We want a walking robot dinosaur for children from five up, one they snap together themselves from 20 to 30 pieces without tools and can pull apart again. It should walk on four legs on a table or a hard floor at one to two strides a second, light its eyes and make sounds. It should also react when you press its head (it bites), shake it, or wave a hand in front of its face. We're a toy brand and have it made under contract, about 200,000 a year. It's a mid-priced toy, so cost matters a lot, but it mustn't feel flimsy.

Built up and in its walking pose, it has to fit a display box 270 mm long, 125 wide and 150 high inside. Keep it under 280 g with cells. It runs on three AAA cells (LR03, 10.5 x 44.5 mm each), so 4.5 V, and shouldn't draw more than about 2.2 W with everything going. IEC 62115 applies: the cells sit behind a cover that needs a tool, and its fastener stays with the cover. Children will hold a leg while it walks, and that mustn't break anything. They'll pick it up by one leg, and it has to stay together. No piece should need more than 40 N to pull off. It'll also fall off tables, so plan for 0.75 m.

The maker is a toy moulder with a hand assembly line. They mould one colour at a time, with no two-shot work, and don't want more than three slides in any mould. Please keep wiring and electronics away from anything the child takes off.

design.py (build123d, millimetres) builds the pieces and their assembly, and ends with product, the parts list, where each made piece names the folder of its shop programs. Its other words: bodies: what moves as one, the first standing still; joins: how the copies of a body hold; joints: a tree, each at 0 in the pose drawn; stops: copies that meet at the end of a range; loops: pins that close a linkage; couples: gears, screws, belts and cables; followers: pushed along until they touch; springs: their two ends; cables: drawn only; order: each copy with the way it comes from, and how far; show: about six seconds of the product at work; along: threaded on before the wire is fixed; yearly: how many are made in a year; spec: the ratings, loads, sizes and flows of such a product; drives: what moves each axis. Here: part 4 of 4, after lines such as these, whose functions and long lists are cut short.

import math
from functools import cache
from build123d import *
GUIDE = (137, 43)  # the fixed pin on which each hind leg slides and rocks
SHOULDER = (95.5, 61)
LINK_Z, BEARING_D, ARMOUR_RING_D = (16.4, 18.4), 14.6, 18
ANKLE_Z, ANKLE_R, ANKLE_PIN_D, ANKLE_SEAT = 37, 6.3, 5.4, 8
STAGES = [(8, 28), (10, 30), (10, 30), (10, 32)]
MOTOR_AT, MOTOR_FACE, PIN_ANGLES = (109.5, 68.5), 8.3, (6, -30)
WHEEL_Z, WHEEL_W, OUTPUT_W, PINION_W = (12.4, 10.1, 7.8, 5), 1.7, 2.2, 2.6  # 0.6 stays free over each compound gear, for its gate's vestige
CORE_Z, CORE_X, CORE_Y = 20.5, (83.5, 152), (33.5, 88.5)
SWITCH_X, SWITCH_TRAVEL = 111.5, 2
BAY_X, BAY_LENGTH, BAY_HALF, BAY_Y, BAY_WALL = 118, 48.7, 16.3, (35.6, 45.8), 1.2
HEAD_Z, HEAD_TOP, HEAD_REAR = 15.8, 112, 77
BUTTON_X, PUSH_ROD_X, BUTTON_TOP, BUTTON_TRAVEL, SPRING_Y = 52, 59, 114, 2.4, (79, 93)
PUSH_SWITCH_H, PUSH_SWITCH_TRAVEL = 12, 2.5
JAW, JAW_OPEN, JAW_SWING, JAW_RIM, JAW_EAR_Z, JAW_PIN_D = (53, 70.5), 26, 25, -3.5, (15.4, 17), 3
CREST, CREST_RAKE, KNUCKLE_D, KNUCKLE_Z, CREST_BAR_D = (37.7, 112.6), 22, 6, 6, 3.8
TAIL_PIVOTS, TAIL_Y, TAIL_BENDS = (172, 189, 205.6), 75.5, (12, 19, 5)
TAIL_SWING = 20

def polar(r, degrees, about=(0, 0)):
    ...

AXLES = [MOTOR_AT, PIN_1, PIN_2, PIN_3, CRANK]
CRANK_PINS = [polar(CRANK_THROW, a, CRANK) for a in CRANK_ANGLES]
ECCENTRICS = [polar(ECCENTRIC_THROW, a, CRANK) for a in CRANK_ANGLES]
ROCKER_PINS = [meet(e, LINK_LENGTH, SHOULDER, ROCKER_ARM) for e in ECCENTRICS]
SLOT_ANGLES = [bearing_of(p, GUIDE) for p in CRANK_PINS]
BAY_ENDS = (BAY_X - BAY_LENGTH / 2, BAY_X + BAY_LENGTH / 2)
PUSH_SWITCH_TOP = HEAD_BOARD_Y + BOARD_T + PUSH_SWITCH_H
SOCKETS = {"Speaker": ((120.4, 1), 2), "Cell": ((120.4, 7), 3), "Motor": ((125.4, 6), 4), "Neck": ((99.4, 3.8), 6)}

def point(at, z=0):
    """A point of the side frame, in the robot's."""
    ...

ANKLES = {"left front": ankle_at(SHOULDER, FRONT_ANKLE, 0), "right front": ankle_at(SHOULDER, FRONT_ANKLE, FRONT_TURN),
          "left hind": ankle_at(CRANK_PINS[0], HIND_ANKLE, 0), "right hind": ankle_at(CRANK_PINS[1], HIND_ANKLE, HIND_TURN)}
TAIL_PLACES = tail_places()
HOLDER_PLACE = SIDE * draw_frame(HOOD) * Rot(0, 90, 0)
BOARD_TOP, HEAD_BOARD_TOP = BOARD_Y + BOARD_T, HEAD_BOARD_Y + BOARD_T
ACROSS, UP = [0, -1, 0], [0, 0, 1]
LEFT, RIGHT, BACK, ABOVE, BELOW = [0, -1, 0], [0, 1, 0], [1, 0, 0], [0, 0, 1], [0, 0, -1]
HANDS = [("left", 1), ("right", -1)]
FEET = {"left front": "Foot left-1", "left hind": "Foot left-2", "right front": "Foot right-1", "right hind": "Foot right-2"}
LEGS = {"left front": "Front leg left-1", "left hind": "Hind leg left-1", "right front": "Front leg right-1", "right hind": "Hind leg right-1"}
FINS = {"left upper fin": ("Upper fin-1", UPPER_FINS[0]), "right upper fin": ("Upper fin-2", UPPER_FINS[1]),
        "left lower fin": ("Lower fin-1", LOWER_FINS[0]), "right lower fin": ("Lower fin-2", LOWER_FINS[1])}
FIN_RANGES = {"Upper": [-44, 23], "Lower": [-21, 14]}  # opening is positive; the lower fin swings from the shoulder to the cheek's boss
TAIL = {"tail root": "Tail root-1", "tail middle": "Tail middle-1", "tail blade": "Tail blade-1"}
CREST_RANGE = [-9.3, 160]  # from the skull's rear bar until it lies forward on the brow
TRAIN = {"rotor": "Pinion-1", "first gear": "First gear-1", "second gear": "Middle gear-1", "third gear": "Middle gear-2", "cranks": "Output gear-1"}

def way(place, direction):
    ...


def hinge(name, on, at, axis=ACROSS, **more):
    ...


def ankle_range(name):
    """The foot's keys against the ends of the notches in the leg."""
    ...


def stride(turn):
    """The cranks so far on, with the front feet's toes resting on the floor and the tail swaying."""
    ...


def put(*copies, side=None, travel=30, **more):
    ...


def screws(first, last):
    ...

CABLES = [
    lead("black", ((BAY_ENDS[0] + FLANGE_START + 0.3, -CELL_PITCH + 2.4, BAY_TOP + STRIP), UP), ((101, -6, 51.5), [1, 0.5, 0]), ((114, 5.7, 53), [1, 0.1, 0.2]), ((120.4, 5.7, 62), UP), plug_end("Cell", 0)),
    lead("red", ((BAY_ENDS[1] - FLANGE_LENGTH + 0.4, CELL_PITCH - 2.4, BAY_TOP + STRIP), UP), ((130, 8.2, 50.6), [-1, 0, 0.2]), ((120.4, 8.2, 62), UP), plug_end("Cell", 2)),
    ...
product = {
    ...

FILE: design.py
    "joints": [
        *[hinge(name, "core", point(at, z)) for name, at, z in zip(TRAIN, AXLES, (MOTOR_FACE, *WHEEL_Z[:3], 0))],
        *[hinge(f"{side} hind leg", "cranks", point(CRANK_PINS[k], s * 28)) for k, (side, s) in enumerate(HANDS)],
        *[hinge(f"{side} link", "cranks", point(ECCENTRICS[k], s * sum(LINK_Z) / 2)) for k, (side, s) in enumerate(HANDS)],
        *[hinge(f"{side} front leg", "core", point(SHOULDER, s * CORE_Z)) for side, s in HANDS],
        *[hinge(f"{side} {end} foot", f"{side} {end} leg", point(ANKLES[f"{side} {end}"], s * (ANKLE_Z - 3)), range=ankle_range(f"{side} {end}"), holds_by="load") for side, s in HANDS for end in ("front", "hind")],
        hinge("crest", "core", point(CREST), range=CREST_RANGE, holds_by="hand"),
        {"name": "plunger", "type": "slide", "on": "core", "moves": "plunger", "at": [BUTTON_X, 0, HEAD_TOP], "axis": UP, "range": [-BUTTON_TRAVEL, 0]},
        {"name": "push switch", "type": "slide", "on": "core", "moves": "push switch", "at": [BUTTON_X, 0, PUSH_SWITCH_TOP], "axis": UP, "range": [-PUSH_SWITCH_TRAVEL, 0]},
        hinge("jaw", "core", point(JAW), RIGHT, range=[0, JAW_SWING]),
        {"name": "switch", "type": "slide", "on": "core", "moves": "switch", "at": [SWITCH_X, 0, BOARD_TOP + 2], "axis": BACK, "range": [0, SWITCH_TRAVEL]},
        *[hinge(name, "core", place.position, way(place, (0, -1, 0)), range=FIN_RANGES[copy.split()[0]], holds_by=[copy, "Skull-1"]) for name, (copy, place) in FINS.items()],
        *[hinge(name, on, (*tuple(place.position)[:2], TAIL_Y), UP, range=[-TAIL_SWING - bend, TAIL_SWING - bend]) for name, on, place, bend in zip(TAIL, ("core", *TAIL), TAIL_PLACES, TAIL_BENDS)],
    ],
    "stops": [{"joint": f"{name} foot", "at": end, "between": [FEET[name], LEGS[name]]} for name in FEET for end in ankle_range(name)],
    "loops": [
        *[{"type": "slot", "between": [f"{side} hind leg", "core"], "at": point(GUIDE, s * 28), "axis": ACROSS, "along": point(polar(1, SLOT_ANGLES[k]))} for k, (side, s) in enumerate(HANDS)],
        *[{"between": [f"{side} link", f"{side} front leg"], "at": point(ROCKER_PINS[k], s * sum(LINK_Z) / 2), "axis": ACROSS} for k, (side, s) in enumerate(HANDS)],
    ],
    "couples": [{"follows": fast, "drive": slow, "ratio": -wheel / pinion, "between": [TRAIN[fast], TRAIN[slow]]} for fast, slow, (pinion, wheel) in zip(TRAIN, list(TRAIN)[1:], STAGES)][::-1],
    "followers": [
        {"joint": "plunger", "between": ["Plunger-1", "Crest-1"], "toward": 1},
        {"joint": "jaw", "between": ["Jaw-1", "Plunger-1"], "toward": -1},
        {"joint": "push switch", "between": ["Push switch stem-1", "Plunger-1"], "toward": 1},
    ],
    "springs": [{"copy": "Button spring-1", "from": ["core", [PUSH_ROD_X, 0, SPRING_Y[0]]], "to": ["plunger", [PUSH_ROD_X, 0, SPRING_Y[1]]]}],
    "drives": [{"joint": "cranks", "by": ["Motor can-1", "Motor rotor-1"], "rated": 0.03, "peak": 0.05, "speed": 540, "brake": False}],
    "cables": CABLES,
    "order": [
        {"group": "motor", "steps": [put("Motor can-1", "Motor rotor-1"), put("Pinion-1", side=LEFT)]},
        {"group": "drive", "steps": [
            put("Gear case-1"), put("Short pin-1", "Long pin-1", "Long pin-2", side=LEFT),
            *[put(gear, side=LEFT) for gear in ("Output gear-1", "Middle gear-2", "Middle gear-1", "First gear-1", "Gear lid-1")],
            put(*screws(7, 9), side=RIGHT), put("@motor", side=RIGHT),
            *[put(copy, side=LEFT, travel=55) for copy in ("Cross shaft-1", "Rocker-1", "Link-1", "Crank-1")],
            *[put(copy, side=RIGHT) for copy in ("Clutch-1", "Clutch spring-1", "Clutch hub-1", "Rocker-2", "Link-2", "Crank-2")]]},
        {"group": "bay", "steps": [put("Cell box-1"), put("Terminal-1", "Terminal-2", "Bridge-1", "Bridge-2", side=ABOVE), put("Door nut-1", side=ABOVE)]},
        {"group": "door", "steps": [put("Cell door-1"), put("Door screw-1", side=BELOW), put("Door clip-1", side=BACK)]},
        {"group": "board", "steps": [put("Main board-1"), put("Switch body-1", "Switch slider-1", side=ABOVE), put("Shake switch-1", "Controller-1", side=ABOVE), put(*[f"{name} socket-1" for name in SOCKETS], side=BELOW)]},
        {"group": "lamps", "steps": [put("Head board-1"), put("Eye lamp-1", "Eye lamp-2", side=ABOVE), put("Push switch body-1", "Push switch stem-1", side=ABOVE)]},
        {"group": "button", "steps": [put("Plunger-1"), put("Button spring-1", side=BELOW)]},
        {"group": "sensors", "steps": [put("Sensor holder-1"), *[put(f"Infrared {name}-1", side=way(HOLDER_PLACE, (0, 0, 1))) for name in ("sender", "receiver")]]},
        {"group": "head", "steps": [
            put("Head right-1"), *[put(copy, side=LEFT, travel=45) for copy in ("@lamps", "@button", "@sensors")],
            put("Jaw-1", path=[[0, -2.5, 0], [0, 0, -30]]), put("Head left-1", side=LEFT), put(*screws(5, 6), side=LEFT),
            *[put(f"{name}-{k}", side=out) for k, out in ((1, LEFT), (2, RIGHT)) for name in ("Iris", "Eye")]]},
        # The drive goes in before the wiring: the leads of speaker and cells pass under the right link and up between motor and clutch to their sockets
        put("Core left-1"), put("@drive", side=RIGHT, travel=65),
        *[put(copy, side=RIGHT, travel=55) for copy in ("Speaker-1", "@bay", "@board", "@head")],
        put(*[f"{name} plug-1" for name in SOCKETS], path=[[0, 0, -4], [0, 40, 0]]),
        put("Core right-1", side=RIGHT, travel=40),
        put(*screws(1, 4), side=LEFT),
        *[put(f"Cell-{k}", side=BELOW) for k in (1, 2, 3)],
        put("@door", turn={"at": [BAY_ENDS[0] - 0.3, 0, BAY_Y[0] - 0.1], "axis": RIGHT, "angle": 7}, path=[[1.7, 0, -0.1], [0, 0, -15]]),
        put("Collar-1", side=ABOVE, travel=45), put("Hip cover-1", side=BACK), put("Tail stem-1", side=BACK),
        *[put(copy, side=out) for k, (side, out) in enumerate((("left", LEFT), ("right", RIGHT)), 1)
          for copy in (f"Armour {side}-1", LEGS[f"{side} front"], LEGS[f"{side} hind"], f"Retainer-{k}", FEET[f"{side} front"], FEET[f"{side} hind"])],
        put("Skull-1", side=way(HOLDER_PLACE, (0, 0, -1)), travel=90), put("Crest-1", side=point(polar(1, 90 + CREST_RAKE))),
        *[put(copy, side=way(place, (0, 0, 1))) for copy, place in FINS.values()],
        put("Tail root-1", side=ABOVE), *[put(copy, side=way(place, (1, 0, 0))) for copy, place in zip(list(TAIL.values())[1:], TAIL_PLACES)],
    ],
    "show": [
        {"move": {"switch": SWITCH_TRAVEL}, "seconds": 0.3},
        {"light": True, "seconds": 0.3},
        {"move": {"crest": CREST_RANGE[0], **{name: -15 for name in FINS}}, "seconds": 0.6},
        {"move": {"crest": 0, **{name: 10 for name in FINS}}, "seconds": 0.6},
        *[{"move": stride(-45 * k), "seconds": 0.125, "steady": True} for k in range(1, 33)],
    ],
    "spec": {"size": [230, None, 135], "grams": 250, "volts": 4.5, "watts": 2.0},
}
